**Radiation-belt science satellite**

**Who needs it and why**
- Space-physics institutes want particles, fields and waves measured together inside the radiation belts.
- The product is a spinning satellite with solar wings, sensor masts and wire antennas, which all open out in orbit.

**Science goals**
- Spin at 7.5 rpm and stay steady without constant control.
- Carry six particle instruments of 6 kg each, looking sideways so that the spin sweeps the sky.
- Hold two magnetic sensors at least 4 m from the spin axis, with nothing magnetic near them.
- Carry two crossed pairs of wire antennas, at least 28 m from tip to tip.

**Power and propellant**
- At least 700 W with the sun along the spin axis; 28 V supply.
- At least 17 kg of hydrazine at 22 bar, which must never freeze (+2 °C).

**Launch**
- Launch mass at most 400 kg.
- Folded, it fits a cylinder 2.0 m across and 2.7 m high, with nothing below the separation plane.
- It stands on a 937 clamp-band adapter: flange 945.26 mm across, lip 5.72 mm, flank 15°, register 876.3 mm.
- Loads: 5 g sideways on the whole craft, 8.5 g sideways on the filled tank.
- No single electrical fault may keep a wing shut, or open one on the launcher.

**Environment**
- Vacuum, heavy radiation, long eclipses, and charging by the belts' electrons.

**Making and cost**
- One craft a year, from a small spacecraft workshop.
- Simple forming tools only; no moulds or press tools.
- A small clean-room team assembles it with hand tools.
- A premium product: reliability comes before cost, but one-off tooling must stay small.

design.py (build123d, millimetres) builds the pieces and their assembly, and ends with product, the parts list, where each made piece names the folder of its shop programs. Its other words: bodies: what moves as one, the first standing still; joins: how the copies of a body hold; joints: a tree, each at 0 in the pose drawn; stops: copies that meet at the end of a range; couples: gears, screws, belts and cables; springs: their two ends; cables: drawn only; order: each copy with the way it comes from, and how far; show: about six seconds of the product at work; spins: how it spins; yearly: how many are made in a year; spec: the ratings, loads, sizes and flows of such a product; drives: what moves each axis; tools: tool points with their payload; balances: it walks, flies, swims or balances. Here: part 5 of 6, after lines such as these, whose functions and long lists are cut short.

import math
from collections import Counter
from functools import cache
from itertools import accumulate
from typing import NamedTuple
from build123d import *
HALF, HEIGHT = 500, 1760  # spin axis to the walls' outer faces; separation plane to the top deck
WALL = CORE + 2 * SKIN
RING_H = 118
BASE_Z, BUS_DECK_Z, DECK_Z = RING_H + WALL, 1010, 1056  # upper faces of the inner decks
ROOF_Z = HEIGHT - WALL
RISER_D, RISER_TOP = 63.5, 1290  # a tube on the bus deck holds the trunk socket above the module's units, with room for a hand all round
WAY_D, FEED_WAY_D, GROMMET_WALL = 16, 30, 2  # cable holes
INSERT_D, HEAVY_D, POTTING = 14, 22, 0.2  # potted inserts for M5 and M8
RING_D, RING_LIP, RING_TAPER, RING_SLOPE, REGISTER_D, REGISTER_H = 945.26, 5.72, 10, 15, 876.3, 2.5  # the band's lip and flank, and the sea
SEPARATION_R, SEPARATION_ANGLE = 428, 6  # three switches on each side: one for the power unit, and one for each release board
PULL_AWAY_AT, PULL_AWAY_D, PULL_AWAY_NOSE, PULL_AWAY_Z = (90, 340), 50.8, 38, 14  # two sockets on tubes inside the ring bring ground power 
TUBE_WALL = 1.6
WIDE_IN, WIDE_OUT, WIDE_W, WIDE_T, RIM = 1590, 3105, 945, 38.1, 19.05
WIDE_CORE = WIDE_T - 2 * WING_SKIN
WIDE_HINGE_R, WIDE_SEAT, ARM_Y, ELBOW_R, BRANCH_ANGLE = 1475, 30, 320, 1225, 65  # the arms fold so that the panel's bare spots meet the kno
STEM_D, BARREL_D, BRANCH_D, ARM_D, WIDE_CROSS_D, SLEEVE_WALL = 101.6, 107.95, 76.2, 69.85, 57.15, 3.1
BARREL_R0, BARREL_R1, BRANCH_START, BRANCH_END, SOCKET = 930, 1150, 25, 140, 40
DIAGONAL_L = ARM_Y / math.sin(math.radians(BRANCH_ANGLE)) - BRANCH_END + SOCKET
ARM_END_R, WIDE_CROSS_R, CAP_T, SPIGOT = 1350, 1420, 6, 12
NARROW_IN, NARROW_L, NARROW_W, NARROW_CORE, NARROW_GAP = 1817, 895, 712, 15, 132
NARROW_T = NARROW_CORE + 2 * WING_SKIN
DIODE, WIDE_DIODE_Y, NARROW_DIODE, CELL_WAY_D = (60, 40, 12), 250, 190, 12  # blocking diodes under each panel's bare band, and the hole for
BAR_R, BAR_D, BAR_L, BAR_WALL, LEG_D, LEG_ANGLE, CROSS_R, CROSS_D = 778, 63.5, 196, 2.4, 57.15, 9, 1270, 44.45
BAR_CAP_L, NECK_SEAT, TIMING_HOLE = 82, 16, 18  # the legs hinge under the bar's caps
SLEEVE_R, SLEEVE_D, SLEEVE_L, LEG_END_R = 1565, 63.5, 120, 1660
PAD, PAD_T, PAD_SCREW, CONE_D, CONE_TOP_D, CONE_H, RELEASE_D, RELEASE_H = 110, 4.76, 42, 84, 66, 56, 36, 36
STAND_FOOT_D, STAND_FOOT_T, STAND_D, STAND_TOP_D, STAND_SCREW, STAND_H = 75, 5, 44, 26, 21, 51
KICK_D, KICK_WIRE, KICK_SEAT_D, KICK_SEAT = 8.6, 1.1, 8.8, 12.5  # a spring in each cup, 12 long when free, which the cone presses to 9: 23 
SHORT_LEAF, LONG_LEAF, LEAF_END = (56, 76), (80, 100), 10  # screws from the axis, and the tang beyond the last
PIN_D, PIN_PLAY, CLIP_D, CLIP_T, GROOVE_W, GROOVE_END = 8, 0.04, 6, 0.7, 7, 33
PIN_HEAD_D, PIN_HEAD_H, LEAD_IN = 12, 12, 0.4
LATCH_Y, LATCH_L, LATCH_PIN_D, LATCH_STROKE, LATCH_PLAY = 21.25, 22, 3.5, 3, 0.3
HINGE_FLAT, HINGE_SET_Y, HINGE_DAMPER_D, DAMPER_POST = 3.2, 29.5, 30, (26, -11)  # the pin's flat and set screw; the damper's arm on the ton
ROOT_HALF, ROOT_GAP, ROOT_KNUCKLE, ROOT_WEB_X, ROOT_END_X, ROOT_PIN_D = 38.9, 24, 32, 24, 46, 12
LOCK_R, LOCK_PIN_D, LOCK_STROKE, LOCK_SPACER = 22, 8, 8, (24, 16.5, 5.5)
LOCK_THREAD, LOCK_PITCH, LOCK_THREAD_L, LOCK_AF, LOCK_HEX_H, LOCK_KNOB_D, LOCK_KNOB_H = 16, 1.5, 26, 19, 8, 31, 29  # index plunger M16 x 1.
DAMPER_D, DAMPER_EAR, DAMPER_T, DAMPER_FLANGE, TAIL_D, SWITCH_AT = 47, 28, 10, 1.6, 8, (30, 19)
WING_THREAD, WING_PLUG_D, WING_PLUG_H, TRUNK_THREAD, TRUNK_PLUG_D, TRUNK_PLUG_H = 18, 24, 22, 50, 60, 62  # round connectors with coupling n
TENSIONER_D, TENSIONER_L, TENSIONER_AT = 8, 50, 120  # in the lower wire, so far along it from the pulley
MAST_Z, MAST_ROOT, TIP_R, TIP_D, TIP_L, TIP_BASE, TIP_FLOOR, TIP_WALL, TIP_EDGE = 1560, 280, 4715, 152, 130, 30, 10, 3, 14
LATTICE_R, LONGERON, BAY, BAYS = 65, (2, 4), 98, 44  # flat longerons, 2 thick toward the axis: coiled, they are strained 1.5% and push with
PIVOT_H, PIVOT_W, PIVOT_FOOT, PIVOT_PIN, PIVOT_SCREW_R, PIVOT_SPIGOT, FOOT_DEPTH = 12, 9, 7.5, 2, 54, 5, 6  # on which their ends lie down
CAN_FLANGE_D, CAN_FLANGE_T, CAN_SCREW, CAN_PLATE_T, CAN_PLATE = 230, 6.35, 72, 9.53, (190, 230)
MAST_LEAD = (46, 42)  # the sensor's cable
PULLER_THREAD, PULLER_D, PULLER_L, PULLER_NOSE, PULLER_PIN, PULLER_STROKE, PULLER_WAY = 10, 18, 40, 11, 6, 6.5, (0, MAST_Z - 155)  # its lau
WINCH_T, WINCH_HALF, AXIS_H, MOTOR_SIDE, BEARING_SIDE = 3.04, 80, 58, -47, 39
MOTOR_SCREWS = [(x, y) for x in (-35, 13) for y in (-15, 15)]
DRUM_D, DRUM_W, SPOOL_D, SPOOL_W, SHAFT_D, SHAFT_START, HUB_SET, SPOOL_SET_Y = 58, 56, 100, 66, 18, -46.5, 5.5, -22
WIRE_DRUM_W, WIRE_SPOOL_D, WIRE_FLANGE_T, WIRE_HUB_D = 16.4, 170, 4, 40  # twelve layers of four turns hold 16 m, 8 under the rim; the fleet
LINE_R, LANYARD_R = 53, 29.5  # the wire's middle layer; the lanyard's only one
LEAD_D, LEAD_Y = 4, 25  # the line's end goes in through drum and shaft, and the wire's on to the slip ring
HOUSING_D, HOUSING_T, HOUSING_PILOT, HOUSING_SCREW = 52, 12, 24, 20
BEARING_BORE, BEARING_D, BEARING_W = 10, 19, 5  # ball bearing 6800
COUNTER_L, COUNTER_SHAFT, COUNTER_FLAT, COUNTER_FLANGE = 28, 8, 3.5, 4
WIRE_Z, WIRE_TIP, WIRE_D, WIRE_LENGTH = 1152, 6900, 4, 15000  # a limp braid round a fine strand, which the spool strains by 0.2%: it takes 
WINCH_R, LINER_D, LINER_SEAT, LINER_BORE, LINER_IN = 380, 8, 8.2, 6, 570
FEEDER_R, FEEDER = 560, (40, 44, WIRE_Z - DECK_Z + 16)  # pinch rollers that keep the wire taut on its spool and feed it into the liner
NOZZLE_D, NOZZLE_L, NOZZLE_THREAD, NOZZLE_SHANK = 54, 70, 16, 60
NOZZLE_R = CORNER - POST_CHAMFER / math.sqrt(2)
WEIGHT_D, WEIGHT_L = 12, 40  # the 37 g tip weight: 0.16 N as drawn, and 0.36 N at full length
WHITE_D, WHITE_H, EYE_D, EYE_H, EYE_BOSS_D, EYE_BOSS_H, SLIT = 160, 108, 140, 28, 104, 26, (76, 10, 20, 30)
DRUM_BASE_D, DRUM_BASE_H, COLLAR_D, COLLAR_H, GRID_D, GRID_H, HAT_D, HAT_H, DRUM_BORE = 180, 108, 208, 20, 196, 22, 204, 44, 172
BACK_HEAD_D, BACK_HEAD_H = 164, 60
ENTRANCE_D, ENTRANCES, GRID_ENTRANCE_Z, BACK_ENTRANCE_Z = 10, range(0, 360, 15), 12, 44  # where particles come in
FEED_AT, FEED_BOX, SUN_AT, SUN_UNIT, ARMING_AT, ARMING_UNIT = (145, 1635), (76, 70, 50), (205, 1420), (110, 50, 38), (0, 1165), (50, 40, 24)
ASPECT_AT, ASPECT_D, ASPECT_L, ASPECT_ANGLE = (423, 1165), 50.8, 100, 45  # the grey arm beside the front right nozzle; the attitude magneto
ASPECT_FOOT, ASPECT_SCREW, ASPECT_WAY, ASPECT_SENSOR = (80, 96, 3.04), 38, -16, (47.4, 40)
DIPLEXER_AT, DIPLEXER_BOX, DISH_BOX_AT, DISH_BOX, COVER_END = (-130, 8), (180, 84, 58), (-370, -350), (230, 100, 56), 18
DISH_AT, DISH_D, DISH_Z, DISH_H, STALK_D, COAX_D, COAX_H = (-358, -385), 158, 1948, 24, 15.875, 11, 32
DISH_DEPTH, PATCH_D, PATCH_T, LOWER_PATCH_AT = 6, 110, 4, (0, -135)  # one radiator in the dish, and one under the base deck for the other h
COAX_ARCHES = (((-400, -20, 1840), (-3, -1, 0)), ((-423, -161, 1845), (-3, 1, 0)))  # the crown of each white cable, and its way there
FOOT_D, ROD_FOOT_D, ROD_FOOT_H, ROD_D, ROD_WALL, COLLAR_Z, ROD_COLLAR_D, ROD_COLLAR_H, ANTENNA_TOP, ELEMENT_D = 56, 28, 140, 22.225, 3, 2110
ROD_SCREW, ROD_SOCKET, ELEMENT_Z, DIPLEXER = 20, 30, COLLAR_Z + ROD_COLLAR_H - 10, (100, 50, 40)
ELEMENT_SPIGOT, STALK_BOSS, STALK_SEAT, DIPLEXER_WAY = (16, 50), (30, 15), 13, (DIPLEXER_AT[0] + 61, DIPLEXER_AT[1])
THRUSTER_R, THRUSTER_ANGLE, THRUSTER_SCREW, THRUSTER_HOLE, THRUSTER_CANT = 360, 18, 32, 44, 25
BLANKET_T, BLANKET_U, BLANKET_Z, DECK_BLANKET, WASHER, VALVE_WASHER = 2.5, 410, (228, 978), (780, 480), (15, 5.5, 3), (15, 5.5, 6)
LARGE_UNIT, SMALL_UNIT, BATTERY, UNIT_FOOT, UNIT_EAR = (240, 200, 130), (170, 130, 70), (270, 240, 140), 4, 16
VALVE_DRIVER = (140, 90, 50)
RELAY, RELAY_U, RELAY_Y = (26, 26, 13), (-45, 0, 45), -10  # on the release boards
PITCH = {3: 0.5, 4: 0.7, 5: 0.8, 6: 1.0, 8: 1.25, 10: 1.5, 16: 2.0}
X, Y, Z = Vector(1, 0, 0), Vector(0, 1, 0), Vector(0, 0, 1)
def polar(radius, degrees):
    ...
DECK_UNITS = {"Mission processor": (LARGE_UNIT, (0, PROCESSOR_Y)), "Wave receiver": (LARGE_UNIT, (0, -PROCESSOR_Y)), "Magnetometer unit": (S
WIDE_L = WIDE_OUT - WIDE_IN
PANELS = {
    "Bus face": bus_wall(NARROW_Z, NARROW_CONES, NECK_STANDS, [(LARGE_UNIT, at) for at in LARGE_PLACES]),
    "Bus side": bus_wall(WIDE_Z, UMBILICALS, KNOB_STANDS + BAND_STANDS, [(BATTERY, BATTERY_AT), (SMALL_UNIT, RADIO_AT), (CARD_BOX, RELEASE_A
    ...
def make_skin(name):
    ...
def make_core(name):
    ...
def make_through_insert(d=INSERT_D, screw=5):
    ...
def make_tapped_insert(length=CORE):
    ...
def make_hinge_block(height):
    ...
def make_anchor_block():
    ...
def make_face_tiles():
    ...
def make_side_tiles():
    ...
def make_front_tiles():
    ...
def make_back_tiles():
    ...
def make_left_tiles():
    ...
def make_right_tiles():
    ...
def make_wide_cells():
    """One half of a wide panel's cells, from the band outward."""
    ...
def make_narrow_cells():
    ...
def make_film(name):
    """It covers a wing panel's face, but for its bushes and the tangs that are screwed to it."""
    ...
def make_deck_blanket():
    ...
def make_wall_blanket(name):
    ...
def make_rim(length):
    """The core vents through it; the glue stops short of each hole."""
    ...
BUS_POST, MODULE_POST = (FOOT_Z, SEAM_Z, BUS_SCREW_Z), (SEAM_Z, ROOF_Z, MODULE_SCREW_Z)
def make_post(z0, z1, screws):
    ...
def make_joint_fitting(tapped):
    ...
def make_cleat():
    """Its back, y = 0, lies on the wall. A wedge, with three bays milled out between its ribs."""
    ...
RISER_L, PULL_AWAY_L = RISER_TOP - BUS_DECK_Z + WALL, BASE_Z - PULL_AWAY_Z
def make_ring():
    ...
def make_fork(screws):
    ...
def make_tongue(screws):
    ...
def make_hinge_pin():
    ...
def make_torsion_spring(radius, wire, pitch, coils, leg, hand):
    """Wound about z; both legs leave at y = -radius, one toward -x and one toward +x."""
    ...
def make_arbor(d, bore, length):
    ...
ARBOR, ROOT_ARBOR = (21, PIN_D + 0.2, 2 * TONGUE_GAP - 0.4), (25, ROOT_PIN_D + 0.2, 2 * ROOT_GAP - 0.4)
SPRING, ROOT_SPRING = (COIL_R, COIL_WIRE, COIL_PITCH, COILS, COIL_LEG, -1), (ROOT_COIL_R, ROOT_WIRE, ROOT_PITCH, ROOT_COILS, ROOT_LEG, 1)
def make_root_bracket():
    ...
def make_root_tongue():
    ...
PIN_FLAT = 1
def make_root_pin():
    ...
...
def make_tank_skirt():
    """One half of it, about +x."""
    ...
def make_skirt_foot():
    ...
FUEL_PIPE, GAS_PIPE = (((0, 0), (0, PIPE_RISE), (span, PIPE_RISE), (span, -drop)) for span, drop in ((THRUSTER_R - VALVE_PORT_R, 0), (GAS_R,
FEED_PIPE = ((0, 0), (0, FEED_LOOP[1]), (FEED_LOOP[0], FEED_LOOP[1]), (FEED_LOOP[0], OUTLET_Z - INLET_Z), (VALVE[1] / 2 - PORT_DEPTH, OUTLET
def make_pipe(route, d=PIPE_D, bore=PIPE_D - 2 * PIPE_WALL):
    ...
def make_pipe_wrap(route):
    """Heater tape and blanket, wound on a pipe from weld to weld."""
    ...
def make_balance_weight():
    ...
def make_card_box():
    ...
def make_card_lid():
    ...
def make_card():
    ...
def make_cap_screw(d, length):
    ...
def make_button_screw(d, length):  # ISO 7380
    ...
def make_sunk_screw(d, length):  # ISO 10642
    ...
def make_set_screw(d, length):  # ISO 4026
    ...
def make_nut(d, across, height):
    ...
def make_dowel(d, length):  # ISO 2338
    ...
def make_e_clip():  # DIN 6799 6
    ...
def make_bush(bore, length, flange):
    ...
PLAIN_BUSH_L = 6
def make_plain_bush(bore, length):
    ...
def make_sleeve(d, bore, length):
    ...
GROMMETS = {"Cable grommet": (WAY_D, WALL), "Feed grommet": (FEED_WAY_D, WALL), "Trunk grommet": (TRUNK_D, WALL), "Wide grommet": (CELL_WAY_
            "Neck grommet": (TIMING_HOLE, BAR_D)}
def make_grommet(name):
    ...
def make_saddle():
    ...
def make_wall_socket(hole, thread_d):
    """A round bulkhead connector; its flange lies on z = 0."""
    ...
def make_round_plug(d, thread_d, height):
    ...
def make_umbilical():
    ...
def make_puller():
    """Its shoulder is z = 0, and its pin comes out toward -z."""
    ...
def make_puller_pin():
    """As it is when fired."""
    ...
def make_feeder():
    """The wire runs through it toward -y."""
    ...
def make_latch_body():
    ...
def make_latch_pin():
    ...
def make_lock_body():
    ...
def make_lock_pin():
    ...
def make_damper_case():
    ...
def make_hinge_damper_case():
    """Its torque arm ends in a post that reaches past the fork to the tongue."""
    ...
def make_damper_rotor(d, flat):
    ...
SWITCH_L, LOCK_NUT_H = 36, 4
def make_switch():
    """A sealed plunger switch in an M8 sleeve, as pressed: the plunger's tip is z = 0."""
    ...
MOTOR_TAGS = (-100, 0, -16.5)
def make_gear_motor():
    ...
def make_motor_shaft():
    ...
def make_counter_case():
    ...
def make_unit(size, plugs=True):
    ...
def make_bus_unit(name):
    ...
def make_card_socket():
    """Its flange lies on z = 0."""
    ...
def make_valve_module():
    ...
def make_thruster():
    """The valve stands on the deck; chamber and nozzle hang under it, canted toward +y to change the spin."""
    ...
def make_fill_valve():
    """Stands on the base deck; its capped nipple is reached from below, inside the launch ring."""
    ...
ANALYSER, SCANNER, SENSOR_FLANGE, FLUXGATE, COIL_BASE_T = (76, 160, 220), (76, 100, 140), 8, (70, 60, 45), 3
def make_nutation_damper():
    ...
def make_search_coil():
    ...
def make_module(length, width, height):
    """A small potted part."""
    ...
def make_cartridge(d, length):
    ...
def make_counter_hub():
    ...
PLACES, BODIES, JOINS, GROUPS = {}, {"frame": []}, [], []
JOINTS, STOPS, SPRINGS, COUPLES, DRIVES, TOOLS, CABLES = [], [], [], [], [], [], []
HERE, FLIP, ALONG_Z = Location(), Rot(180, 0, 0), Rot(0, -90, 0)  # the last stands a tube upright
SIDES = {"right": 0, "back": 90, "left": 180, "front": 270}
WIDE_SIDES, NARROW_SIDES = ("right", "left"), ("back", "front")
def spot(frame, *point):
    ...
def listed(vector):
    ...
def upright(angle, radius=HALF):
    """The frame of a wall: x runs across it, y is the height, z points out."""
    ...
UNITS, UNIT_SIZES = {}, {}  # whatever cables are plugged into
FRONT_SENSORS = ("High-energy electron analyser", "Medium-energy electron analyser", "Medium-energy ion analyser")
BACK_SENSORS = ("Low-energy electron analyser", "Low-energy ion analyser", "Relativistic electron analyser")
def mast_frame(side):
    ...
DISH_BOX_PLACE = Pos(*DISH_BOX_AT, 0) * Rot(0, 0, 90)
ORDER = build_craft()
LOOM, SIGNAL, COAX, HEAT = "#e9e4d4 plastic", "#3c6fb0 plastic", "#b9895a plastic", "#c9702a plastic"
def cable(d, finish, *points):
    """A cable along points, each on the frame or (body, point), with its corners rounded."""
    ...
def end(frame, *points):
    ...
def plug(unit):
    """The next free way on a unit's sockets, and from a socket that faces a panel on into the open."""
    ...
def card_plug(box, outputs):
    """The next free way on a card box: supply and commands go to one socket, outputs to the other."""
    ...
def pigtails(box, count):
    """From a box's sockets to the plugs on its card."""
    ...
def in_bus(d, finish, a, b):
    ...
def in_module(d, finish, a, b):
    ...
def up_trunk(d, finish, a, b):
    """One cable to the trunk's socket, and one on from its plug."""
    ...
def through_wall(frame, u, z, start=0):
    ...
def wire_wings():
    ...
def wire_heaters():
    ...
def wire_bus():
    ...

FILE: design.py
def sensor_plug(name, size):
    back = -SENSOR_FLANGE - size[2] - 8
    return end(UNITS[name], (0, 0, back), (0, 0, back - 28))


def wire_antennas():
    feed, roof = upright(SIDES["left"]) * Pos(*FEED_AT, 0), Pos(0, 0, HEIGHT)
    starts = (roof * Pos(*DIPLEXER_AT, 0) * Rot(0, 0, 180), roof * DISH_BOX_PLACE)
    for start, arch, (u, v, z), side in zip(starts, COAX_ARCHES, FEED_PORTS, ("left", "right")):
        mouth, out = spot(start, DIPLEXER[0] / 2, 0, COAX_H), spot(start, 1, 0, 0) - start.position
        length = (DIPLEXER_BOX if side == "left" else DISH_BOX)[0]
        stops = [(mouth, out), (spot(start, length / 2 + 5, 0, COAX_H), out), (Vector(arch[0]), Vector(arch[1]).normalized()), (spot(feed, u, HEIGHT - FEED_AT[1], z), -Z), (spot(feed, u, v - 10, z), -Z)]
        CABLES.append({"d": COAX_D, "finish": "#f1efe2 plastic", "through": [["frame", listed(p), listed(way)] for p, way in stops]})
        up_trunk(5, COAX, plug(f"{side} transponder"), end(feed, (u, v - 10, z), (u, 0, z), (u, 0, -WALL - 30)))
    x, y = DIPLEXER_WAY
    cable(3, COAX, *end(HERE, (DIPLEXER_AT[0] + DIPLEXER[0] / 2, y, HEIGHT + 30), (x, y, HEIGHT + 30), (x, y, ROOF_Z - 30), (0, 0, ROOF_Z - 30), (0, 0, ELEMENT_Z - ELEMENT_SPIGOT[1])))
    cable(3, COAX, *end(HERE, (*DISH_AT, HEIGHT + DIPLEXER[2]), (*DISH_AT, DISH_Z - DISH_DEPTH)))
    in_bus(3, COAX, end(HERE, (*LOWER_PATCH_AT, RING_H), (*LOWER_PATCH_AT, BASE_Z + 30), (130, -80, BASE_Z + 30), (250, -50, BASE_Z + 30)), plug("right transponder"))


def wire_module():
    for name in FRONT_SENSORS + BACK_SENSORS:
        in_module(5, LOOM, plug("Mission processor"), sensor_plug(name, ANALYSER))
    for unit in list(DECK_UNITS)[1:]:
        in_module(5, LOOM, plug("Mission processor"), plug(unit))
    counter = HOUSING_Y + HOUSING_T + COUNTER_L
    for side, wires, reader, pads in (("right", (1, 4), "Magnetometer unit", FLUXGATE[2]), ("left", (2, 3), "Wave receiver", COIL_BASE_T)):
        box, name, mast = f"{side} motor box", f"{side} mast", mast_frame(side)
        in_module(4, SIGNAL, plug("Mission processor"), card_plug(box, False))
        pigtails(box, 5)
        for line in [name] + [f"wire {n}" for n in wires]:
            winch, y = UNITS[f"{line} winch"], MOTOR_SIDE - WINCH_T + MOTOR_TAGS[2]
            in_module(4, LOOM, card_plug(box, True), end(winch, (MOTOR_TAGS[0], y, AXIS_H), (MOTOR_TAGS[0] - 30, y, AXIS_H)))
            in_module(3, SIGNAL, plug("Mission processor"), end(winch, (-6, counter, AXIS_H), (-6, counter + 22, AXIS_H)))
            if line != name:
                out, tail = WIRE_Z - DECK_Z, SHAFT_START + SHAFT_L + 2
                lead = end(winch, *[(x, y, AXIS_H) for x, y in ((WIRE_LEAD[0], WIRE_DRUM_W / 2), (WIRE_LEAD[0], LEAD_Y), (0, LEAD_Y), (0, tail), (-COUNTER_SHAFT / 2, tail))])
                cable(0.8, COAX, *[(f"{line} reel", p) for p in lead])
                in_module(3, COAX, plug("Wave receiver"), end(winch, (6, counter, AXIS_H), (6, counter + 22, AXIS_H)))
                cable(2, LOOM, *end(winch, (MOTOR_TAGS[0] + 4, y - 4, AXIS_H), (MOTOR_TAGS[0] + 4, y - 30, AXIS_H), (FEEDER_R - WINCH_R, y - 30, AXIS_H), (FEEDER_R - WINCH_R, -FEEDER[1] / 2, AXIS_H)))
                cable(WIRE_D, "#5a5a5a plastic", (f"{line} reel", spot(winch, 0, 0, AXIS_H + LINE_R)), spot(winch, FEEDER_R - FEEDER[0] - WINCH_R, 0, out),
                      spot(winch, NOZZLE_R + NOZZLE_L - WINCH_R - 15, 0, out), (line, spot(winch, WIRE_TIP - WEIGHT_L + 10 - WINCH_R, 0, out)))
        floor = TIP_R - MAST_ROOT + TIP_FLOOR
        cable(1, "#d9d9dc plastic", (f"{name} reel", spot(mast, 0, 0, -CAN_PLATE_T - AXIS_H)), spot(mast, 0, 0, -CAN_PLATE_T), (name, spot(mast, 0, 0, floor)))
        for s in (-1, 1):  # out and back
            x, y, pad = MAST_LEAD[0], MAST_LEAD[1] + 0.8 * s, (25, 15 + 8 * s)
            in_tip = [(name, p) for p in end(mast, (*pad, floor + pads), (*pad, floor + pads + 15), (x, y, floor + pads + 15), (x, y, floor - TIP_FLOOR - 10))]
            in_module(1.5, "#d9d9dc plastic", in_tip + end(mast, (x, y, 0), (x, y, -40), (115, y, -40)), plug(reader))


def wire_inhibits():
    """Each release board has two separation switches and a pair of arming contacts of its own."""
    for side, s in zip(WIDE_SIDES, (1, -1)):
        box, (x, y) = f"{side} release box", polar(SEPARATION_R, s * SEPARATION_ANGLE)
        for angle in (90, 270):
            in_bus(3, SIGNAL, end(Rot(0, 0, angle), (x, y, REGISTER_H + SWITCH_L), (x, y, 70), (THRUSTER_R, 3.5 * s, 70), (THRUSTER_R, 3.5 * s, BASE_Z + 60)), card_plug(box, False))
        up_trunk(3, SIGNAL, card_plug(box, False), through_wall(upright(SIDES["back"]), ARMING_AT[0] + 3.75 * s, ARMING_AT[1]))


wire_wings()
wire_bus()
wire_heaters()
wire_antennas()
wire_module()
wire_inhibits()


BAR, SHEET, STAINLESS, TITANIUM = "aluminium 6061-T6", "aluminium 5052-H32", "stainless steel 303", "titanium grade 2"
BLACK, GREY, WHITE, BEIGE, BRIGHT = "#0a0a0c paint", "#3a3b3f paint", "#f3f1ec paint", "#cfc4a4 paint", "aluminium"
DRY_FILM, STEEL_BUSHES = "#34353a plastic", ("Knob bush", "Inner panel bush")  # like the stands and cones they have a dry film, and each meets only titanium


def made(material, finish, *names, **words):
    return {name: {"folder": name.lower().replace(" ", "_").replace("-", "_"), "material": material, "finish": finish, **words} for name in names}


def bought(what, material, finish, grams, **words):
    return {"bought": what, "material": material, "finish": finish, "grams": grams, **words}


def thread(male, d, pitch, start, stop):
    return {"male": male, "d": d, "pitch": pitch, "from": list(start), "to": list(stop)}


def honeycomb(panel):
    area = sum(a[0] * b[1] - a[1] * b[0] for a, b in zip(panel.outline, panel.outline[1:] + panel.outline[:1])) / 2
    grams = area * (panel.core * 50e-6 + 2 * 150e-6)
    return bought(f"vented aluminium honeycomb 5056, cell 4.8, 50 kg/m3, {panel.core:g} thick, with film adhesive, cut to outline", "aluminium honeycomb", BLACK, round(grams))


def electronics(what, grams, finish="#1b1b1e paint"):
    return bought(what, "aluminium", finish, grams)


TILE, CELL = "optical solar reflector tiles, silvered glass 35 x 34, laid up on a carrier", "triple-junction solar cells under cover glass, wired in strings of 36 V"
MOTOR, COUNTER = "vacuum-rated worm gear motor 24 V 0.55 A, 600:1, 10 rpm, 3.5 N m, with a keyed plug", "multi-turn encoder 5 V with one-way slip ring, 8 mm hollow shaft with a flat"
LATCH, LOCK = "spring plunger M8 x 22, pin, socket, steel, light spring, 3 to 9 N", "index plunger M16x1.5, pin 8, travel 8, no rest position"
DAMPER = "viscous rotary damper 47 mm, 4 N m at 1 rpm, both ways, 8 mm shaft with a flat"
HINGE_DAMPER = "viscous rotary damper 30 mm with torque arm, 0.5 N m at 1 rpm, both ways, 8 mm shaft with a flat"
MAST = "coilable lattice mast 130 mm with titanium end pivots, a compression spring of glass-fibre longerons 2 x 4, 40 N"
PULLER, BLANKET = "shape-memory pin puller M10, pin 6, stroke 6.5, 28 V 1 A, resettable", "multi-layer insulation blanket, 15 layers, with an earth tab"
WRAP = "self-adhesive heater tape 28 V 2 W with two thermostats, under insulation tape, wound"
INSIDE_PANELS = ("Base deck", "Bus deck", "Instrument deck", "Shear panel")

PIECES = {
    **made(BAR, BLACK, *[f"{name} skin" for name in PANELS if name not in INSIDE_PANELS]),
    **made(BAR, BRIGHT, *[f"{name} skin" for name in INSIDE_PANELS]),
    **made(BAR, BRIGHT, "Through insert", "Heavy insert", "Tapped insert", "Long insert", "Lower joint fitting", "Upper joint fitting", "Launch ring",
           "Ring cleat", "Anchor block", "Trunk riser", "Pull-away tube", "Drum base", "Wide hinge block", "Narrow hinge block", "Lock spacer",
           "Root bracket", "Root tongue", "Node barrel", "Node cap", "Branch sleeve", "Neck", "Gusset", "Leg sleeve", "Hold-down cone", "Canister plate", "Canister flange",
           "Bearing housing", "Wire nozzle", "Drum grid", "Dish stalk", "Antenna foot", "Antenna rod", "Antenna collar", "Card box", "Knob liner", "Root pulley", "Sheave spacer"),
    **made(SHEET, BRIGHT, "Winch frame", "Card lid"),
    **made(BAR, BLACK, "Bus post", "Module post", "Stem cap", "Stem", "Diagonal", "Elbow tube", "Elbow ear", "Arm end", "Wide cross tube", "Root bar", "Bar cap", "Leg", "Narrow cross tube", "Leg ear", "Leg end", "Knob",
           "Panel horn", "Leg root", "Tie ear", "Timing sheave", "Short stand", "Tall stand", "Aspect foot"),
    **made(TITANIUM, "titanium", *[name for name in TIE_BUSHES if name not in STEEL_BUSHES]),
    **made(STAINLESS, DRY_FILM, *STEEL_BUSHES),
    **made("phenolic laminate", BLACK, "Tip base", "Tip hood"),
    **made("phenolic laminate", "#6b4a2b plastic", "Tip seat", "Tip guide"),
    **made(BAR, BLACK, "Short fork", "Long fork", "Short tongue", "Long tongue", "Drum collar", "Drum hat", "Back cup", "Back cap", "Scanner baffle"),
    **made(BAR, GREY, "Long rim", "Short rim", "Hold-down pad", "Canister tube", "Scanner housing", "Feed cover", "Diplexer cover", "Dish cover", "Aspect tube"),
    **made(BAR, "gold", "Gold shield", "Gold lid", "Gold eye"),
    **made(BAR, WHITE, "White cup"),
    **made(BAR, BEIGE, "Dish"),
    **made(STAINLESS, "stainless steel", "Hinge pin", "Root pin", "Spool shaft"),
    **made("stainless spring steel 301", "stainless steel", "Hinge spring", "Root spring"),
    **made("acetal (POM)", "white plastic", "Hinge arbor", "Root arbor", "Spool", "Wire spool"),
    **made("brass C360", "brass", "Balance weight"),
    **made("brass C360", "nickel", "Tip weight"),
    **made(TITANIUM, "titanium", "Tank half", "Tank boss", "Girth ring", "Tank skirt", "Skirt foot", "Diaphragm seat", "Diaphragm shim", "Diaphragm ring", "Fuel pipe", "Feed pipe", "Gas pipe"),
    **made("FR4", "green plastic", "Motor board", "Release board"),
    **{f"{name} core": honeycomb(panel) for name, panel in PANELS.items()},
    **{f"{name} tiles": bought(TILE, "glass", "#e4e2e4 paint", grams) for name, grams in (("Face", 670), ("Side", 630), ("Front", 300), ("Back", 340), ("Left", 170), ("Right", 190))},
    **{f"{name} cells": bought(CELL, "glass", "#171c46 paint", grams) for name, grams in (("Outboard", 610), ("Inboard", 610), ("Narrow", 420))},
    **{f"{name} panel film": bought("insulating black polyimide film with silicone adhesive, 0.1 thick, cut to outline", "polyimide foil", "#0a0a0c plastic", grams) for name, grams in (("Wide", 175), ("Narrow", 80))},
    **{name: {"bought": name.replace("Screw", "ISO4762")} for name in PLACES if name.startswith("Screw")},
    **{name: {"bought": name.replace("Set screw", "ISO4026")} for name in PLACES if name.startswith("Set screw")},
    **{name: {"bought": name.replace("Button screw", "ISO7380"), "finish": "blackened steel"} for name in PLACES if name.startswith("Button screw")},
    **{name: {"bought": name.replace("Countersunk screw", "ISO10642")} for name in PLACES if name.startswith("Countersunk screw")},
    **{name: {"bought": name.replace("Titanium screw", "ISO4762"), "material": "titanium grade 5", "finish": "titanium"} for name in PLACES if name.startswith("Titanium screw")},
    **{name: {"bought": name.replace("Dowel", "ISO2338")} for name in PLACES if name.startswith("Dowel")},
    "Button screw M8x40": {"bought": "ISO7380 M8x40"},
    "Countersunk screw M3x8": {"bought": "ISO10642 M3x8", "material": "titanium grade 5", "finish": "titanium"},
    "Tie screw": bought("tie end M8, titanium, with a tensioner for an aramid cord of 6 kN", "titanium", "titanium", 8, threads=[thread(True, 8, 1.25, (0, 0, 0), (0, 0, -16))]),
    "Nut M8": {"bought": "ISO4035 M8"},
    "Nut M16": {"bought": "ISO4035 M16"},
    "E-clip": {"bought": "DIN6799 6"},
    "Bearing outer ring": {"bought": "BEARING 6800"},
    "Bearing inner ring": {"bought": "BEARING 6800"},
    "Hinge bush": bought("flanged composite bush 8 x 10 x 7.5, flange 15", "steel", "bronze", 2.3),
    "Floating bush": bought("wrapped composite bush 8 x 10 x 6", "steel", "bronze", 1.2),
    "Sheave bush": bought("wrapped composite bush 12 x 14 x 12, PTFE-lined", "steel", "bronze", 3.6),
    "Kick spring": bought("compression spring 1.1 x 8.6, free length 12, 4 active coils, closed and ground, 7.6 N/mm", "stainless spring steel 301", "stainless steel", 1.1),
    "Wire tensioner": bought("turnbuckle with a spring, for 1.5 mm wire rope, set to 60 N, travel 2", "stainless steel", "blackened steel", 12),
    "Root bush": bought("flanged composite bush 12 x 14 x 12, flange 20", "steel", "bronze", 4.8),
    "Latch": bought(LATCH, "steel", "blackened steel", 5.4, threads=[thread(True, 8, 1.25, (0, 0, 0), (0, 0, -LATCH_L))]),
    "Latch pin": bought(LATCH, "steel", "steel", 0.5),
    "Root lock": bought(LOCK, "steel", "zinc steel", 35, threads=[thread(True, LOCK_THREAD, LOCK_PITCH, (0, 0, -1), (0, 0, -LOCK_THREAD_L))]),
    "Root lock pin": bought(LOCK, "steel", "black plastic", 35),
    "Damper": bought(DAMPER, "steel", "zinc steel", 70),
    "Damper rotor": bought(DAMPER, "steel", "steel", 50),
    "Hinge damper": bought(HINGE_DAMPER, "steel", "blackened steel", 30),
    "Hinge damper rotor": bought(HINGE_DAMPER, "steel", "steel", 18),
    "Switch": bought("sealed plunger switch M8 x 1.25, 30 V 1 A", "stainless steel", "stainless steel", 10, threads=[thread(True, 8, 1.25, (0, 0, -0.6), (0, 0, -26))]),
    "Gear motor": bought(MOTOR, "steel", "zinc steel", 390, threads=[thread(False, 4, 0.7, (x, y, 0), (x, y, -6)) for x, y in MOTOR_SCREWS]),
    "Gear motor shaft": bought(MOTOR, "steel", "steel", 18),
    "Turn counter": bought(COUNTER, "aluminium", BLACK, 50),
    "Turn counter hub": bought(COUNTER, "brass", "brass", 12),
    "Wound wire": bought("antenna wire, 7 x 0.13 beryllium copper in a limp hollow aramid braid of 4 mm, 8 g/m, wound", "aramid", "#5a5a5a plastic", 72),
    "Wound lanyard": bought("aramid cord 1 mm, wound", "aramid", "#d9d9dc plastic", 1),
    "Wire liner": bought("PEEK tube 8 x 6, cut to length", "PEEK", "#cfc4a4 plastic", 5),
    **{name: bought(f"silicone sleeve grommet for a {d} mm hole, {length:.0f} long", "silicone rubber", "black rubber", round(0.007 * d * length, 1)) for name, (d, length) in GROMMETS.items()},
    "Cable saddle": bought("bonded cable saddle with a cushioned eye", "PEEK", "black plastic", 5),
    "Thermal washer": bought("glass-epoxy washer 15 x 5.5 x 3", "glass fibre", "#b9b46a plastic", 0.8),
    "Valve washer": bought("glass-epoxy washer 15 x 5.5 x 6", "glass fibre", "#b9b46a plastic", 1.6),
    "Deck blanket": bought(f"{BLANKET}, cut to outline", "polyimide foil", "gold", 180),
    **{f"{name} blanket": bought(f"{BLANKET}, cut to outline", "polyimide foil", "gold", 330) for name in ("Bus face", "Bus side")},
    "Tank blanket": bought(f"{BLANKET}, sewn to a half sphere", "polyimide foil", "gold", 120),
    "Tank heater": bought("foil heater 28 V 15 W in two circuits, each with two thermostats", "polyimide foil", "#c9702a plastic", 45),
    "Line heater": bought(WRAP, "polyimide tape", "gold", 16),
    "Feed heater": bought(WRAP, "polyimide tape", "gold", 14),
    **{f"{name} socket": bought(f"round bulkhead connector M{d}, keyed, {what}", "aluminium", "nickel", grams, threads=[thread(True, d, 1, (0, 0, 2), (0, 0, 12))])
       for name, d, what, grams in (("Wing", WING_THREAD, "8 contacts of 7.5 A", 22), ("Trunk", TRUNK_THREAD, "79 contacts and 2 coaxial", 210))},
    **{f"{name} plug": bought(f"round plug with coupling nut M{d}, keyed, with a cable grip", "aluminium", "nickel", grams, threads=[thread(False, d, 1, (0, 0, 2), (0, 0, 13))])
       for name, d, grams in (("Wing", WING_THREAD, 20), ("Trunk", TRUNK_THREAD, 240))},
    "Umbilical socket": electronics("umbilical socket with flange and cap, 37 contacts of 7.5 A", 420, BRIGHT),
    "Pull-away socket": electronics("pull-away umbilical socket, self-aligning, 37 contacts of 7.5 A", 140, "nickel"),
    "Card socket": bought("37-way D socket with a metal shell and pigtails, 7.5 A, keyed", "steel", "nickel", 30),
    "Inhibit relay": bought("sealed relay 10 A, with a 28 V coil that pulls in at 18 V", "steel", "nickel", 40),
    "Diaphragm": bought("EPDM tank diaphragm 340 mm for hydrazine, with a flat bead", "EPDM rubber", "black rubber", 320),
    "Mast lattice": bought(MAST, "glass fibre", "#d2d1da plastic", 900),
    "Mast pivot": bought(MAST, "titanium", "titanium", 8, threads=[thread(False, 3, 0.5, (PIVOT_SCREW_R - LATTICE_R, 0, 0), (PIVOT_SCREW_R - LATTICE_R, 0, PIVOT_FOOT))]),
    "Pin puller": bought(PULLER, "titanium", "titanium", 38, threads=[thread(True, PULLER_THREAD, PITCH[PULLER_THREAD], (0, 0, 0), (0, 0, -PULLER_NOSE))]),
    "Puller pin": bought(PULLER, "titanium", "titanium", 4),
    "Wire feeder": electronics("pinch-roller wire feeder 24 V 0.15 A, 3 N, with a slip clutch, and rollers and guides of PEEK", 260, BRIGHT),
    "Release unit": bought("hold-down release unit: cord anchor with two thermal knives on separate leads, either of which cuts, each 28 V 0.6 A", "stainless steel", "stainless steel", 120),
    "Diode block": electronics("blocking diode module 100 V 10 A", 45),
    "Diplexer": electronics("S-band diplexer and coupler", 300),
    "Antenna element": electronics("S-band helix antenna in a radome", 120, "#b8b8b6 paint"),
    "Patch antenna": bought("S-band patch antenna 110 mm, fed from behind", "glass fibre", BEIGE, 70),
    "Fluxgate": electronics("three-axis fluxgate magnetometer sensor", 120, WHITE),
    "Search coil": bought("three-axis search coil sensor, 95 mm cores", "permalloy", "copper", 170),
    "Nutation damper": bought("fluid ring nutation damper 240 mm", "aluminium", "aluminium", 400),
    "Valve module": bought("latch valve 28 V with filter and pressure sensor, four outlets and a fill port, 24 bar, with a 10 W heater, thermostats and terminals for the line heaters", "titanium", "titanium", 1600),
    "Thruster": bought("hydrazine thruster 3 N with two valve seats in series, 28 V 8 W, a 5 W valve heater and a 3 W bed heater with thermostats, a heat barrier and a titanium inlet stub", "stainless steel", "stainless steel", 330),
    "Fill valve": bought("fill and drain valve with flange and cap, 24 bar, and a 5 W heater with thermostats", "titanium", "titanium", 130),
    "Power unit": electronics("power control and distribution unit, 800 W, 28 V and 24 V, with current-limited outputs and three inhibit relays", 9000),
    "Battery": electronics("lithium-ion battery 25.9 V 50 Ah with protection, balancing, thermistors, a second output of 7 A with protection of its own, and a 35 W heater with thermostats", 11000),
    "Attitude unit": electronics("attitude control electronics, 28 V 25 W", 6500),
    "Valve driver": electronics("valve driver 28 V 2 A, four channels, each switched on both sides", 600),
    "Computer": electronics("spacecraft computer 28 V 20 W", 6000),
    "Data recorder": electronics("data recorder 28 V 12 W", 4500),
    "Transponder": electronics("S-band transponder 21 to 30 V, 30 W, with two antenna ports and a command decoder with direct outputs", 3050),
    "Mission processor": electronics("mission data processor with instrument supplies, 28 V 30 W", 7000),
    "Wave receiver": electronics("plasma wave receiver with preamplifiers, 28 V 22 W", 6500),
    "Magnetometer unit": electronics("magnetometer electronics 28 V 6 W", 2200),
    "Mission recorder": electronics("mission recorder 32 GB, 28 V 10 W", 2400),
    "Sun sensor": electronics("spin sun sensor 5 V", 250, GREY),
    "Aspect magnetometer": electronics("three-axis attitude magnetometer 5 V", 110, GREY),
    "Arming plug": electronics("arming plug and socket with cap, three separate pairs of contacts, 28 V 10 A", 90),
    "Star scanner": electronics("star scanner 28 V 4 W", 2200),
    **{name: electronics(f"{name.lower()} with high-voltage supply, 28 V 15 W", 6000) for name in FRONT_SENSORS + BACK_SENSORS},
}

SHOWN = {joint["name"]: joint["range"] for joint in JOINTS} | {f"{side} panel": (0, 150) for side in WIDE_SIDES}


def move(seconds, **ends):
    """Each word names the joints whose names end in it, and the end of their range that they go to; None is as drawn."""
    return {"move": {name: 0 if k is None else SHOWN[name][k] for word, k in ends.items() for name in SHOWN if name.endswith(word)}, "seconds": seconds}


if __name__ == "__main__":
    assembly = Compound(children=[
        *[at * make_skin("Bus face") for at in PLACES["Bus face skin"]],  # Bus face skin
        *[at * make_core("Bus face") for at in PLACES["Bus face core"]],  # Bus face core
        *[at * make_skin("Bus side") for at in PLACES["Bus side skin"]],  # Bus side skin
        *[at * make_core("Bus side") for at in PLACES["Bus side core"]],  # Bus side core
        *[at * make_skin("Sensor wall") for at in PLACES["Sensor wall skin"]],  # Sensor wall skin
        *[at * make_core("Sensor wall") for at in PLACES["Sensor wall core"]],  # Sensor wall core
        *[at * make_skin("Back wall") for at in PLACES["Back wall skin"]],  # Back wall skin
        *[at * make_core("Back wall") for at in PLACES["Back wall core"]],  # Back wall core
        *[at * make_skin("Left wall") for at in PLACES["Left wall skin"]],  # Left wall skin
        *[at * make_core("Left wall") for at in PLACES["Left wall core"]],  # Left wall core
        *[at * make_skin("Right wall") for at in PLACES["Right wall skin"]],  # Right wall skin
        *[at * make_core("Right wall") for at in PLACES["Right wall core"]],  # Right wall core
        *[at * make_skin("Base deck") for at in PLACES["Base deck skin"]],  # Base deck skin
        *[at * make_core("Base deck") for at in PLACES["Base deck core"]],  # Base deck core
        *[at * make_skin("Bus deck") for at in PLACES["Bus deck skin"]],  # Bus deck skin
        *[at * make_core("Bus deck") for at in PLACES["Bus deck core"]],  # Bus deck core
        *[at * make_skin("Instrument deck") for at in PLACES["Instrument deck skin"]],  # Instrument deck skin
        *[at * make_core("Instrument deck") for at in PLACES["Instrument deck core"]],  # Instrument deck core
        *[at * make_skin("Top deck") for at in PLACES["Top deck skin"]],  # Top deck skin
        *[at * make_core("Top deck") for at in PLACES["Top deck core"]],  # Top deck core
        *[at * make_skin("Shear panel") for at in PLACES["Shear panel skin"]],  # Shear panel skin
        *[at * make_core("Shear panel") for at in PLACES["Shear panel core"]],  # Shear panel core
        *[at * make_skin("Wide panel") for at in PLACES["Wide panel skin"]],  # Wide panel skin
        *[at * make_core("Wide panel") for at in PLACES["Wide panel core"]],  # Wide panel core
        *[at * make_skin("Narrow panel") for at in PLACES["Narrow panel skin"]],  # Narrow panel skin
        *[at * make_core("Narrow panel") for at in PLACES["Narrow panel core"]],  # Narrow panel core
        *[at * make_face_tiles() for at in PLACES["Face tiles"]],  # Face tiles
        *[at * make_side_tiles() for at in PLACES["Side tiles"]],  # Side tiles
        *[at * make_front_tiles() for at in PLACES["Front tiles"]],  # Front tiles
        *[at * make_back_tiles() for at in PLACES["Back tiles"]],  # Back tiles
        *[at * make_left_tiles() for at in PLACES["Left tiles"]],  # Left tiles
        *[at * make_right_tiles() for at in PLACES["Right tiles"]],  # Right tiles
        *[at * make_wide_cells() for at in PLACES["Outboard cells"]],  # Outboard cells
        *[at * make_wide_cells() for at in PLACES["Inboard cells"]],  # Inboard cells
        *[at * make_narrow_cells() for at in PLACES["Narrow cells"]],  # Narrow cells
        *[at * make_film("Wide panel") for at in PLACES["Wide panel film"]],  # Wide panel film
        *[at * make_film("Narrow panel") for at in PLACES["Narrow panel film"]],  # Narrow panel film
        *[at * make_wall_blanket("Bus face") for at in PLACES["Bus face blanket"]],  # Bus face blanket
        *[at * make_wall_blanket("Bus side") for at in PLACES["Bus side blanket"]],  # Bus side blanket
        *[at * make_deck_blanket() for at in PLACES["Deck blanket"]],  # Deck blanket
        *[at * make_through_insert() for at in PLACES["Through insert"]],  # Through insert
        *[at * make_through_insert(HEAVY_D, 8) for at in PLACES["Heavy insert"]],  # Heavy insert
        *[at * make_tapped_insert() for at in PLACES["Tapped insert"]],  # Tapped insert
        *[at * make_tapped_insert(WIDE_CORE) for at in PLACES["Long insert"]],  # Long insert
        *[at * make_hinge_block(WIDE_CORE) for at in PLACES["Wide hinge block"]],  # Wide hinge block
        *[at * make_hinge_block(NARROW_CORE) for at in PLACES["Narrow hinge block"]],  # Narrow hinge block
        *[at * make_anchor_block() for at in PLACES["Anchor block"]],  # Anchor block
        *[at * make_rim(WIDE_L) for at in PLACES["Long rim"]],  # Long rim
        *[at * make_rim(WIDE_W) for at in PLACES["Short rim"]],  # Short rim
        *[at * make_post(*BUS_POST) for at in PLACES["Bus post"]],  # Bus post
        *[at * make_post(*MODULE_POST) for at in PLACES["Module post"]],  # Module post
        *[at * make_joint_fitting(True) for at in PLACES["Lower joint fitting"]],  # Lower joint fitting
        *[at * make_joint_fitting(False) for at in PLACES["Upper joint fitting"]],  # Upper joint fitting
        *[at * make_ring() for at in PLACES["Launch ring"]],  # Launch ring
        *[at * make_cleat() for at in PLACES["Ring cleat"]],  # Ring cleat
        *[at * make_tube(RISER_D, TUBE_WALL, RISER_L) for at in PLACES["Trunk riser"]],  # Trunk riser
        *[at * make_tube(PULL_AWAY_D, TUBE_WALL, PULL_AWAY_L) for at in PLACES["Pull-away tube"]],  # Pull-away tube
        *[at * make_fork(SHORT_LEAF) for at in PLACES["Short fork"]],  # Short fork
        *[at * make_fork(LONG_LEAF) for at in PLACES["Long fork"]],  # Long fork
        *[at * make_tongue(SHORT_LEAF) for at in PLACES["Short tongue"]],  # Short tongue
        *[at * make_tongue(LONG_LEAF) for at in PLACES["Long tongue"]],  # Long tongue
        *[at * make_hinge_pin() for at in PLACES["Hinge pin"]],  # Hinge pin
        *[at * make_torsion_spring(*SPRING) for at in PLACES["Hinge spring"]],  # Hinge spring
        *[at * make_arbor(*ARBOR) for at in PLACES["Hinge arbor"]],  # Hinge arbor
        *[at * make_root_bracket() for at in PLACES["Root bracket"]],  # Root bracket
        *[at * make_root_tongue() for at in PLACES["Root tongue"]],  # Root tongue
        *[at * make_root_pin() for at in PLACES["Root pin"]],  # Root pin
        *[at * make_torsion_spring(*ROOT_SPRING) for at in PLACES["Root spring"]],  # Root spring
        *[at * make_arbor(*ROOT_ARBOR) for at in PLACES["Root arbor"]],  # Root arbor
        *[at * make_sleeve(*LOCK_SPACER) for at in PLACES["Lock spacer"]],  # Lock spacer
        *[at * make_pulley() for at in PLACES["Root pulley"]],  # Root pulley
        *[at * make_sheave() for at in PLACES["Timing sheave"]],  # Timing sheave
        *[at * make_sleeve(*SHEAVE_SPACER) for at in PLACES["Sheave spacer"]],  # Sheave spacer
        *[at * make_cartridge(TENSIONER_D, TENSIONER_L) for at in PLACES["Wire tensioner"]],  # Wire tensioner
        *[at * make_stem_cap() for at in PLACES["Stem cap"]],  # Stem cap
        *[at * make_tube(STEM_D, TUBE_WALL, STEM_L) for at in PLACES["Stem"]],  # Stem
        *[at * make_barrel() for at in PLACES["Node barrel"]],  # Node barrel
        *[at * make_tube_cap(BARREL_D, SLEEVE_WALL) for at in PLACES["Node cap"]],  # Node cap
        *[at * make_tube(BRANCH_D, SLEEVE_WALL, BRANCH_END - BRANCH_START) for at in PLACES["Branch sleeve"]],  # Branch sleeve
        *[at * make_mitred_tube(DIAGONAL_L) for at in PLACES["Diagonal"]],  # Diagonal
        *[at * make_mitred_tube(ARM_END_R - ELBOW_R) for at in PLACES["Elbow tube"]],  # Elbow tube
        *[at * make_ear(*ELBOW_EAR) for at in PLACES["Elbow ear"]],  # Elbow ear
        *[at * make_arm_end() for at in PLACES["Arm end"]],  # Arm end
        *[at * make_horn() for at in PLACES["Panel horn"]],  # Panel horn
        *[at * make_cross_tube(WIDE_CROSS_D, ARM_D, ARM_Y) for at in PLACES["Wide cross tube"]],  # Wide cross tube
        *[at * make_neck() for at in PLACES["Neck"]],  # Neck
        *[at * make_root_bar() for at in PLACES["Root bar"]],  # Root bar
        *[at * make_bar_cap() for at in PLACES["Bar cap"]],  # Bar cap
        *[at * make_gusset() for at in PLACES["Gusset"]],  # Gusset

        *[at * make_leg() for at in PLACES["Leg"]],  # Leg
        *[at * make_cross_tube(CROSS_D, LEG_D, leg_y(CROSS_R), LEG_ANGLE) for at in PLACES["Narrow cross tube"]],  # Narrow cross tube
        *[at * make_tube(SLEEVE_D, SLEEVE_WALL, SLEEVE_L) for at in PLACES["Leg sleeve"]],  # Leg sleeve
        *[at * make_ear(*LEG_EAR) for at in PLACES["Leg ear"]],  # Leg ear
        *[at * make_tie_ear() for at in PLACES["Tie ear"]],  # Tie ear
        *[at * make_leg_end(NECK_SEAT) for at in PLACES["Leg root"]],  # Leg root
        *[at * make_leg_end(NARROW_T / 2) for at in PLACES["Leg end"]],  # Leg end
        *[at * make_knob() for at in PLACES["Knob"]],  # Knob
        *[at * make_sleeve(*KNOB_LINER) for at in PLACES["Knob liner"]],  # Knob liner
        *[at * make_tie_bush("Knob bush") for at in PLACES["Knob bush"]],  # Knob bush
        *[at * make_tie_bush("Neck bush") for at in PLACES["Neck bush"]],  # Neck bush
        *[at * make_tie_bush("Leg bush") for at in PLACES["Leg bush"]],  # Leg bush
        *[at * make_tie_bush("Inner panel bush") for at in PLACES["Inner panel bush"]],  # Inner panel bush
        *[at * make_tie_bush("Outer panel bush") for at in PLACES["Outer panel bush"]],  # Outer panel bush
        *[at * make_tie_bush("Wide panel bush") for at in PLACES["Wide panel bush"]],  # Wide panel bush
        *[at * make_sleeve(KICK_D, KICK_D - 2 * KICK_WIRE, KICK_L) for at in PLACES["Kick spring"]],  # Kick spring
        *[at * make_stand(STAND_H) for at in PLACES["Short stand"]],  # Short stand
        *[at * make_stand(TALL_STAND_H) for at in PLACES["Tall stand"]],  # Tall stand
        *[at * make_pad() for at in PLACES["Hold-down pad"]],  # Hold-down pad
        *[at * make_cone() for at in PLACES["Hold-down cone"]],  # Hold-down cone
        *[at * make_lattice() for at in PLACES["Mast lattice"]],  # Mast lattice
        *[at * make_pivot() for at in PLACES["Mast pivot"]],  # Mast pivot
        *[at * make_can_plate() for at in PLACES["Canister plate"]],  # Canister plate
        *[at * make_can_tube() for at in PLACES["Canister tube"]],  # Canister tube
        *[at * make_can_flange() for at in PLACES["Canister flange"]],  # Canister flange
        *[at * make_tip_seat() for at in PLACES["Tip seat"]],  # Tip seat
        *[at * make_tip_guide() for at in PLACES["Tip guide"]],  # Tip guide
        *[at * make_tip_base() for at in PLACES["Tip base"]],  # Tip base
        *[at * make_tip_hood() for at in PLACES["Tip hood"]],  # Tip hood
        *[at * make_winch_frame() for at in PLACES["Winch frame"]],  # Winch frame
        *[at * make_spool() for at in PLACES["Spool"]],  # Spool
        *[at * make_wire_spool() for at in PLACES["Wire spool"]],  # Wire spool
        *[at * make_spool_shaft() for at in PLACES["Spool shaft"]],  # Spool shaft
        *[at * make_bearing_housing() for at in PLACES["Bearing housing"]],  # Bearing housing
        *[at * make_nozzle() for at in PLACES["Wire nozzle"]],  # Wire nozzle
        *[at * make_tip_weight() for at in PLACES["Tip weight"]],  # Tip weight
        *[at * make_gold_shield() for at in PLACES["Gold shield"]],  # Gold shield
        *[at * make_gold_lid() for at in PLACES["Gold lid"]],  # Gold lid
        *[at * make_head_cup(WHITE_D, WHITE_H) for at in PLACES["White cup"]],  # White cup
        *[at * make_eye() for at in PLACES["Gold eye"]],  # Gold eye
        *[at * make_head_cup(DRUM_BASE_D, DRUM_BASE_H) for at in PLACES["Drum base"]],  # Drum base
        *[at * make_drum_ring(COLLAR_D, COLLAR_H) for at in PLACES["Drum collar"]],  # Drum collar
        *[at * make_drum_ring(GRID_D, GRID_H, ENTRANCES) for at in PLACES["Drum grid"]],  # Drum grid
        *[at * make_head_cap(*DRUM_HAT) for at in PLACES["Drum hat"]],  # Drum hat
        *[at * make_head_cup(BACK_HEAD_D, BACK_HEAD_H, ENTRANCES) for at in PLACES["Back cup"]],  # Back cup
        *[at * make_head_cap(*BACK_CAP) for at in PLACES["Back cap"]],  # Back cap
        *[at * make_scanner_housing() for at in PLACES["Scanner housing"]],  # Scanner housing
        *[at * make_baffle() for at in PLACES["Scanner baffle"]],  # Scanner baffle
        *[at * make_aspect_foot() for at in PLACES["Aspect foot"]],  # Aspect foot
        *[at * make_mitred_tube(ASPECT_L, ASPECT_D, ASPECT_ANGLE) for at in PLACES["Aspect tube"]],  # Aspect tube
        *[at * make_cartridge(*ASPECT_SENSOR) for at in PLACES["Aspect magnetometer"]],  # Aspect magnetometer
        *[at * make_cover(*FEED_COVER) for at in PLACES["Feed cover"]],  # Feed cover
        *[at * make_cover(*DIPLEXER_COVER) for at in PLACES["Diplexer cover"]],  # Diplexer cover
        *[at * make_cover(*DISH_COVER) for at in PLACES["Dish cover"]],  # Dish cover
        *[at * make_tube(STALK_D, TUBE_WALL, STALK_L) for at in PLACES["Dish stalk"]],  # Dish stalk
        *[at * make_dish() for at in PLACES["Dish"]],  # Dish
        *[at * make_rod_foot() for at in PLACES["Antenna foot"]],  # Antenna foot
        *[at * make_tube(ROD_D, ROD_WALL, ROD_L) for at in PLACES["Antenna rod"]],  # Antenna rod
        *[at * make_rod_collar() for at in PLACES["Antenna collar"]],  # Antenna collar
        *[at * make_tank_half() for at in PLACES["Tank half"]],  # Tank half
        *[at * make_tank_boss() for at in PLACES["Tank boss"]],  # Tank boss
        *[at * make_girth_ring() for at in PLACES["Girth ring"]],  # Girth ring
        *[at * make_tank_skirt() for at in PLACES["Tank skirt"]],  # Tank skirt
        *[at * make_skirt_foot() for at in PLACES["Skirt foot"]],  # Skirt foot
        *[at * make_pipe(FUEL_PIPE) for at in PLACES["Fuel pipe"]],  # Fuel pipe
        *[at * make_pipe(FEED_PIPE) for at in PLACES["Feed pipe"]],  # Feed pipe
        *[at * make_pipe(GAS_PIPE) for at in PLACES["Gas pipe"]],  # Gas pipe
        *[at * make_pipe_wrap(FUEL_PIPE) for at in PLACES["Line heater"]],  # Line heater
        *[at * make_pipe_wrap(FEED_PIPE) for at in PLACES["Feed heater"]],  # Feed heater
        *[at * make_tank_wrap(*TANK_HEATER) for at in PLACES["Tank heater"]],  # Tank heater
        *[at * make_tank_wrap(*TANK_BLANKET) for at in PLACES["Tank blanket"]],  # Tank blanket
        *[at * make_sleeve(*WASHER) for at in PLACES["Thermal washer"]],  # Thermal washer
        *[at * make_sleeve(*VALVE_WASHER) for at in PLACES["Valve washer"]],  # Valve washer
        *[at * make_diaphragm_seat() for at in PLACES["Diaphragm seat"]],  # Diaphragm seat
        *[at * make_diaphragm_shim() for at in PLACES["Diaphragm shim"]],  # Diaphragm shim
        *[at * make_diaphragm_ring() for at in PLACES["Diaphragm ring"]],  # Diaphragm ring
        *[at * make_diaphragm() for at in PLACES["Diaphragm"]],  # Diaphragm
        *[at * make_balance_weight() for at in PLACES["Balance weight"]],  # Balance weight
        *[at * make_card_box() for at in PLACES["Card box"]],  # Card box
        *[at * make_card_lid() for at in PLACES["Card lid"]],  # Card lid
        *[at * make_card() for at in PLACES["Motor board"]],  # Motor board
        *[at * make_card() for at in PLACES["Release board"]],  # Release board
        *[at * make_module(*RELAY) for at in PLACES["Inhibit relay"]],  # Inhibit relay
        *[at * make_card_socket() for at in PLACES["Card socket"]],  # Card socket
        *[at * make_cap_screw(3, 6) for at in PLACES["Screw M3x6"]],  # Screw M3x6
        *[at * make_cap_screw(3, 8) for at in PLACES["Screw M3x8"]],  # Screw M3x8
        *[at * make_cap_screw(3, 12) for at in PLACES["Screw M3x12"]],  # Screw M3x12
        *[at * make_cap_screw(3, 16) for at in PLACES["Screw M3x16"]],  # Screw M3x16
        *[at * make_cap_screw(3, 16) for at in PLACES["Titanium screw M3x16"]],  # Titanium screw M3x16
        *[at * make_cap_screw(3, 20) for at in PLACES["Screw M3x20"]],  # Screw M3x20
        *[at * make_cap_screw(4, 8) for at in PLACES["Screw M4x8"]],  # Screw M4x8
        *[at * make_cap_screw(4, 10) for at in PLACES["Screw M4x10"]],  # Screw M4x10
        *[at * make_cap_screw(4, 20) for at in PLACES["Screw M4x20"]],  # Screw M4x20
        *[at * make_cap_screw(4, 60) for at in PLACES["Screw M4x60"]],  # Screw M4x60
        *[at * make_cap_screw(5, 12) for at in PLACES["Screw M5x12"]],  # Screw M5x12
        *[at * make_cap_screw(5, 16) for at in PLACES["Screw M5x16"]],  # Screw M5x16
        *[at * make_cap_screw(5, 20) for at in PLACES["Screw M5x20"]],  # Screw M5x20
        *[at * make_cap_screw(5, 20) for at in PLACES["Titanium screw M5x20"]],  # Titanium screw M5x20
        *[at * make_cap_screw(5, 25) for at in PLACES["Screw M5x25"]],  # Screw M5x25
        *[at * make_cap_screw(5, 35) for at in PLACES["Screw M5x35"]],  # Screw M5x35
        *[at * make_cap_screw(5, 45) for at in PLACES["Screw M5x45"]],  # Screw M5x45
        *[at * make_cap_screw(6, 20) for at in PLACES["Screw M6x20"]],  # Screw M6x20
        *[at * make_cap_screw(6, 25) for at in PLACES["Screw M6x25"]],  # Screw M6x25
        *[at * make_cap_screw(8, 30) for at in PLACES["Screw M8x30"]],  # Screw M8x30
        *[at * make_cap_screw(8, 35) for at in PLACES["Screw M8x35"]],  # Screw M8x35
        *[at * make_cap_screw(8, 40) for at in PLACES["Screw M8x40"]],  # Screw M8x40
        *[at * make_button_screw(5, 35) for at in PLACES["Button screw M5x35"]],  # Button screw M5x35
        *[at * make_button_screw(8, 40) for at in PLACES["Button screw M8x40"]],  # Button screw M8x40
        *[at * make_button_screw(8, 16) for at in PLACES["Tie screw"]],  # Tie screw
        *[at * make_sunk_screw(3, 8) for at in PLACES["Countersunk screw M3x8"]],  # Countersunk screw M3x8
        *[at * make_sunk_screw(4, 12) for at in PLACES["Countersunk screw M4x12"]],  # Countersunk screw M4x12
        *[at * make_sunk_screw(5, 16) for at in PLACES["Countersunk screw M5x16"]],  # Countersunk screw M5x16
        *[at * make_set_screw(4, 6) for at in PLACES["Set screw M4x6"]],  # Set screw M4x6
        *[at * make_set_screw(4, 12) for at in PLACES["Set screw M4x12"]],  # Set screw M4x12
        *[at * make_set_screw(6, 12) for at in PLACES["Set screw M6x12"]],  # Set screw M6x12
        *[at * make_set_screw(6, 20) for at in PLACES["Set screw M6x20"]],  # Set screw M6x20
        *[at * make_set_screw(6, 25) for at in PLACES["Set screw M6x25"]],  # Set screw M6x25
        *[at * make_nut(8, 13, LOCK_NUT_H) for at in PLACES["Nut M8"]],  # Nut M8
        *[at * make_nut(16, 24, 8) for at in PLACES["Nut M16"]],  # Nut M16
        *[at * make_dowel(6, 20) for at in PLACES["Dowel 6x20"]],  # Dowel 6x20
        *[at * make_dowel(8, 28) for at in PLACES["Dowel 8x28"]],  # Dowel 8x28
        *[at * make_dowel(8, 40) for at in PLACES["Dowel 8x40"]],  # Dowel 8x40
        *[at * make_e_clip() for at in PLACES["E-clip"]],  # E-clip
        *[at * make_bush(PIN_D, 7.5, 15) for at in PLACES["Hinge bush"]],  # Hinge bush
        *[at * make_plain_bush(PIN_D, PLAIN_BUSH_L) for at in PLACES["Floating bush"]],  # Floating bush
        *[at * make_plain_bush(PIN_HEAD_D, PIN_HEAD_H) for at in PLACES["Sheave bush"]],  # Sheave bush
        *[at * make_bush(ROOT_PIN_D, 12, 20) for at in PLACES["Root bush"]],  # Root bush
        *[at * make_sleeve(BEARING_D, 13, BEARING_W) for at in PLACES["Bearing outer ring"]],  # Bearing outer ring
        *[at * make_sleeve(12.9, BEARING_BORE, BEARING_W) for at in PLACES["Bearing inner ring"]],  # Bearing inner ring
        *[at * make_latch_body() for at in PLACES["Latch"]],  # Latch
        *[at * make_latch_pin() for at in PLACES["Latch pin"]],  # Latch pin
        *[at * make_lock_body() for at in PLACES["Root lock"]],  # Root lock
        *[at * make_lock_pin() for at in PLACES["Root lock pin"]],  # Root lock pin
        *[at * make_damper_case() for at in PLACES["Damper"]],  # Damper
        *[at * make_damper_rotor(DAMPER_D, TAIL_D / 2 - PIN_FLAT) for at in PLACES["Damper rotor"]],  # Damper rotor
        *[at * make_hinge_damper_case() for at in PLACES["Hinge damper"]],  # Hinge damper
        *[at * make_damper_rotor(HINGE_DAMPER_D, HINGE_FLAT) for at in PLACES["Hinge damper rotor"]],  # Hinge damper rotor
        *[at * make_switch() for at in PLACES["Switch"]],  # Switch
        *[at * make_gear_motor() for at in PLACES["Gear motor"]],  # Gear motor
        *[at * make_motor_shaft() for at in PLACES["Gear motor shaft"]],  # Gear motor shaft
        *[at * make_counter_case() for at in PLACES["Turn counter"]],  # Turn counter
        *[at * make_counter_hub() for at in PLACES["Turn counter hub"]],  # Turn counter hub
        *[at * make_sleeve(2 * LINE_R + WIRE_D, DRUM_D, WIRE_DRUM_W) for at in PLACES["Wound wire"]],  # Wound wire
        *[at * make_sleeve(2 * LANYARD_R + 1, DRUM_D, 6) for at in PLACES["Wound lanyard"]],  # Wound lanyard
        *[at * make_grommet("Cable grommet") for at in PLACES["Cable grommet"]],  # Cable grommet
        *[at * make_grommet("Feed grommet") for at in PLACES["Feed grommet"]],  # Feed grommet
        *[at * make_grommet("Trunk grommet") for at in PLACES["Trunk grommet"]],  # Trunk grommet
        *[at * make_grommet("Wide grommet") for at in PLACES["Wide grommet"]],  # Wide grommet
        *[at * make_grommet("Narrow grommet") for at in PLACES["Narrow grommet"]],  # Narrow grommet
        *[at * make_grommet("Neck grommet") for at in PLACES["Neck grommet"]],  # Neck grommet
        *[at * make_saddle() for at in PLACES["Cable saddle"]],  # Cable saddle
        *[at * make_wall_socket(WAY_D, WING_THREAD) for at in PLACES["Wing socket"]],  # Wing socket
        *[at * make_round_plug(WING_PLUG_D, WING_THREAD, WING_PLUG_H) for at in PLACES["Wing plug"]],  # Wing plug
        *[at * make_wall_socket(RISER_D - 2 * TUBE_WALL, TRUNK_THREAD) for at in PLACES["Trunk socket"]],  # Trunk socket
        *[at * make_round_plug(TRUNK_PLUG_D, TRUNK_THREAD, TRUNK_PLUG_H) for at in PLACES["Trunk plug"]],  # Trunk plug
        *[at * make_umbilical() for at in PLACES["Umbilical socket"]],  # Umbilical socket
        *[at * make_wall_socket(PULL_AWAY_D - 2 * TUBE_WALL, PULL_AWAY_NOSE) for at in PLACES["Pull-away socket"]],  # Pull-away socket
        *[at * make_feeder() for at in PLACES["Wire feeder"]],  # Wire feeder
        *[at * make_sleeve(LINER_D, LINER_BORE, NOZZLE_R + NOZZLE_L - LINER_IN) for at in PLACES["Wire liner"]],  # Wire liner
        *[at * make_cartridge(RELEASE_D, RELEASE_H) for at in PLACES["Release unit"]],  # Release unit
        *[at * make_puller() for at in PLACES["Pin puller"]],  # Pin puller
        *[at * make_puller_pin() for at in PLACES["Puller pin"]],  # Puller pin
        *[at * make_module(*DIODE) for at in PLACES["Diode block"]],  # Diode block
        *[at * make_module(*DIPLEXER) for at in PLACES["Diplexer"]],  # Diplexer
        *[at * make_element() for at in PLACES["Antenna element"]],  # Antenna element
        *[at * make_cartridge(PATCH_D, PATCH_T) for at in PLACES["Patch antenna"]],  # Patch antenna
        *[at * make_module(*FLUXGATE) for at in PLACES["Fluxgate"]],  # Fluxgate
        *[at * make_search_coil() for at in PLACES["Search coil"]],  # Search coil
        *[at * make_nutation_damper() for at in PLACES["Nutation damper"]],  # Nutation damper
        *[at * make_valve_module() for at in PLACES["Valve module"]],  # Valve module
        *[at * make_thruster() for at in PLACES["Thruster"]],  # Thruster
        *[at * make_fill_valve() for at in PLACES["Fill valve"]],  # Fill valve
        *[at * make_bus_unit("Power unit") for at in PLACES["Power unit"]],  # Power unit
        *[at * make_bus_unit("Attitude unit") for at in PLACES["Attitude unit"]],  # Attitude unit
        *[at * make_bus_unit("Computer") for at in PLACES["Computer"]],  # Computer
        *[at * make_bus_unit("Data recorder") for at in PLACES["Data recorder"]],  # Data recorder
        *[at * make_unit(LARGE_UNIT) for at in PLACES["Mission processor"]],  # Mission processor
        *[at * make_unit(LARGE_UNIT) for at in PLACES["Wave receiver"]],  # Wave receiver
        *[at * make_unit(SMALL_UNIT) for at in PLACES["Transponder"]],  # Transponder
        *[at * make_unit(SMALL_UNIT) for at in PLACES["Magnetometer unit"]],  # Magnetometer unit
        *[at * make_unit(SMALL_UNIT) for at in PLACES["Mission recorder"]],  # Mission recorder
        *[at * make_unit(BATTERY) for at in PLACES["Battery"]],  # Battery
        *[at * make_unit(VALVE_DRIVER) for at in PLACES["Valve driver"]],  # Valve driver
        *[at * make_unit(SUN_UNIT, False) for at in PLACES["Sun sensor"]],  # Sun sensor
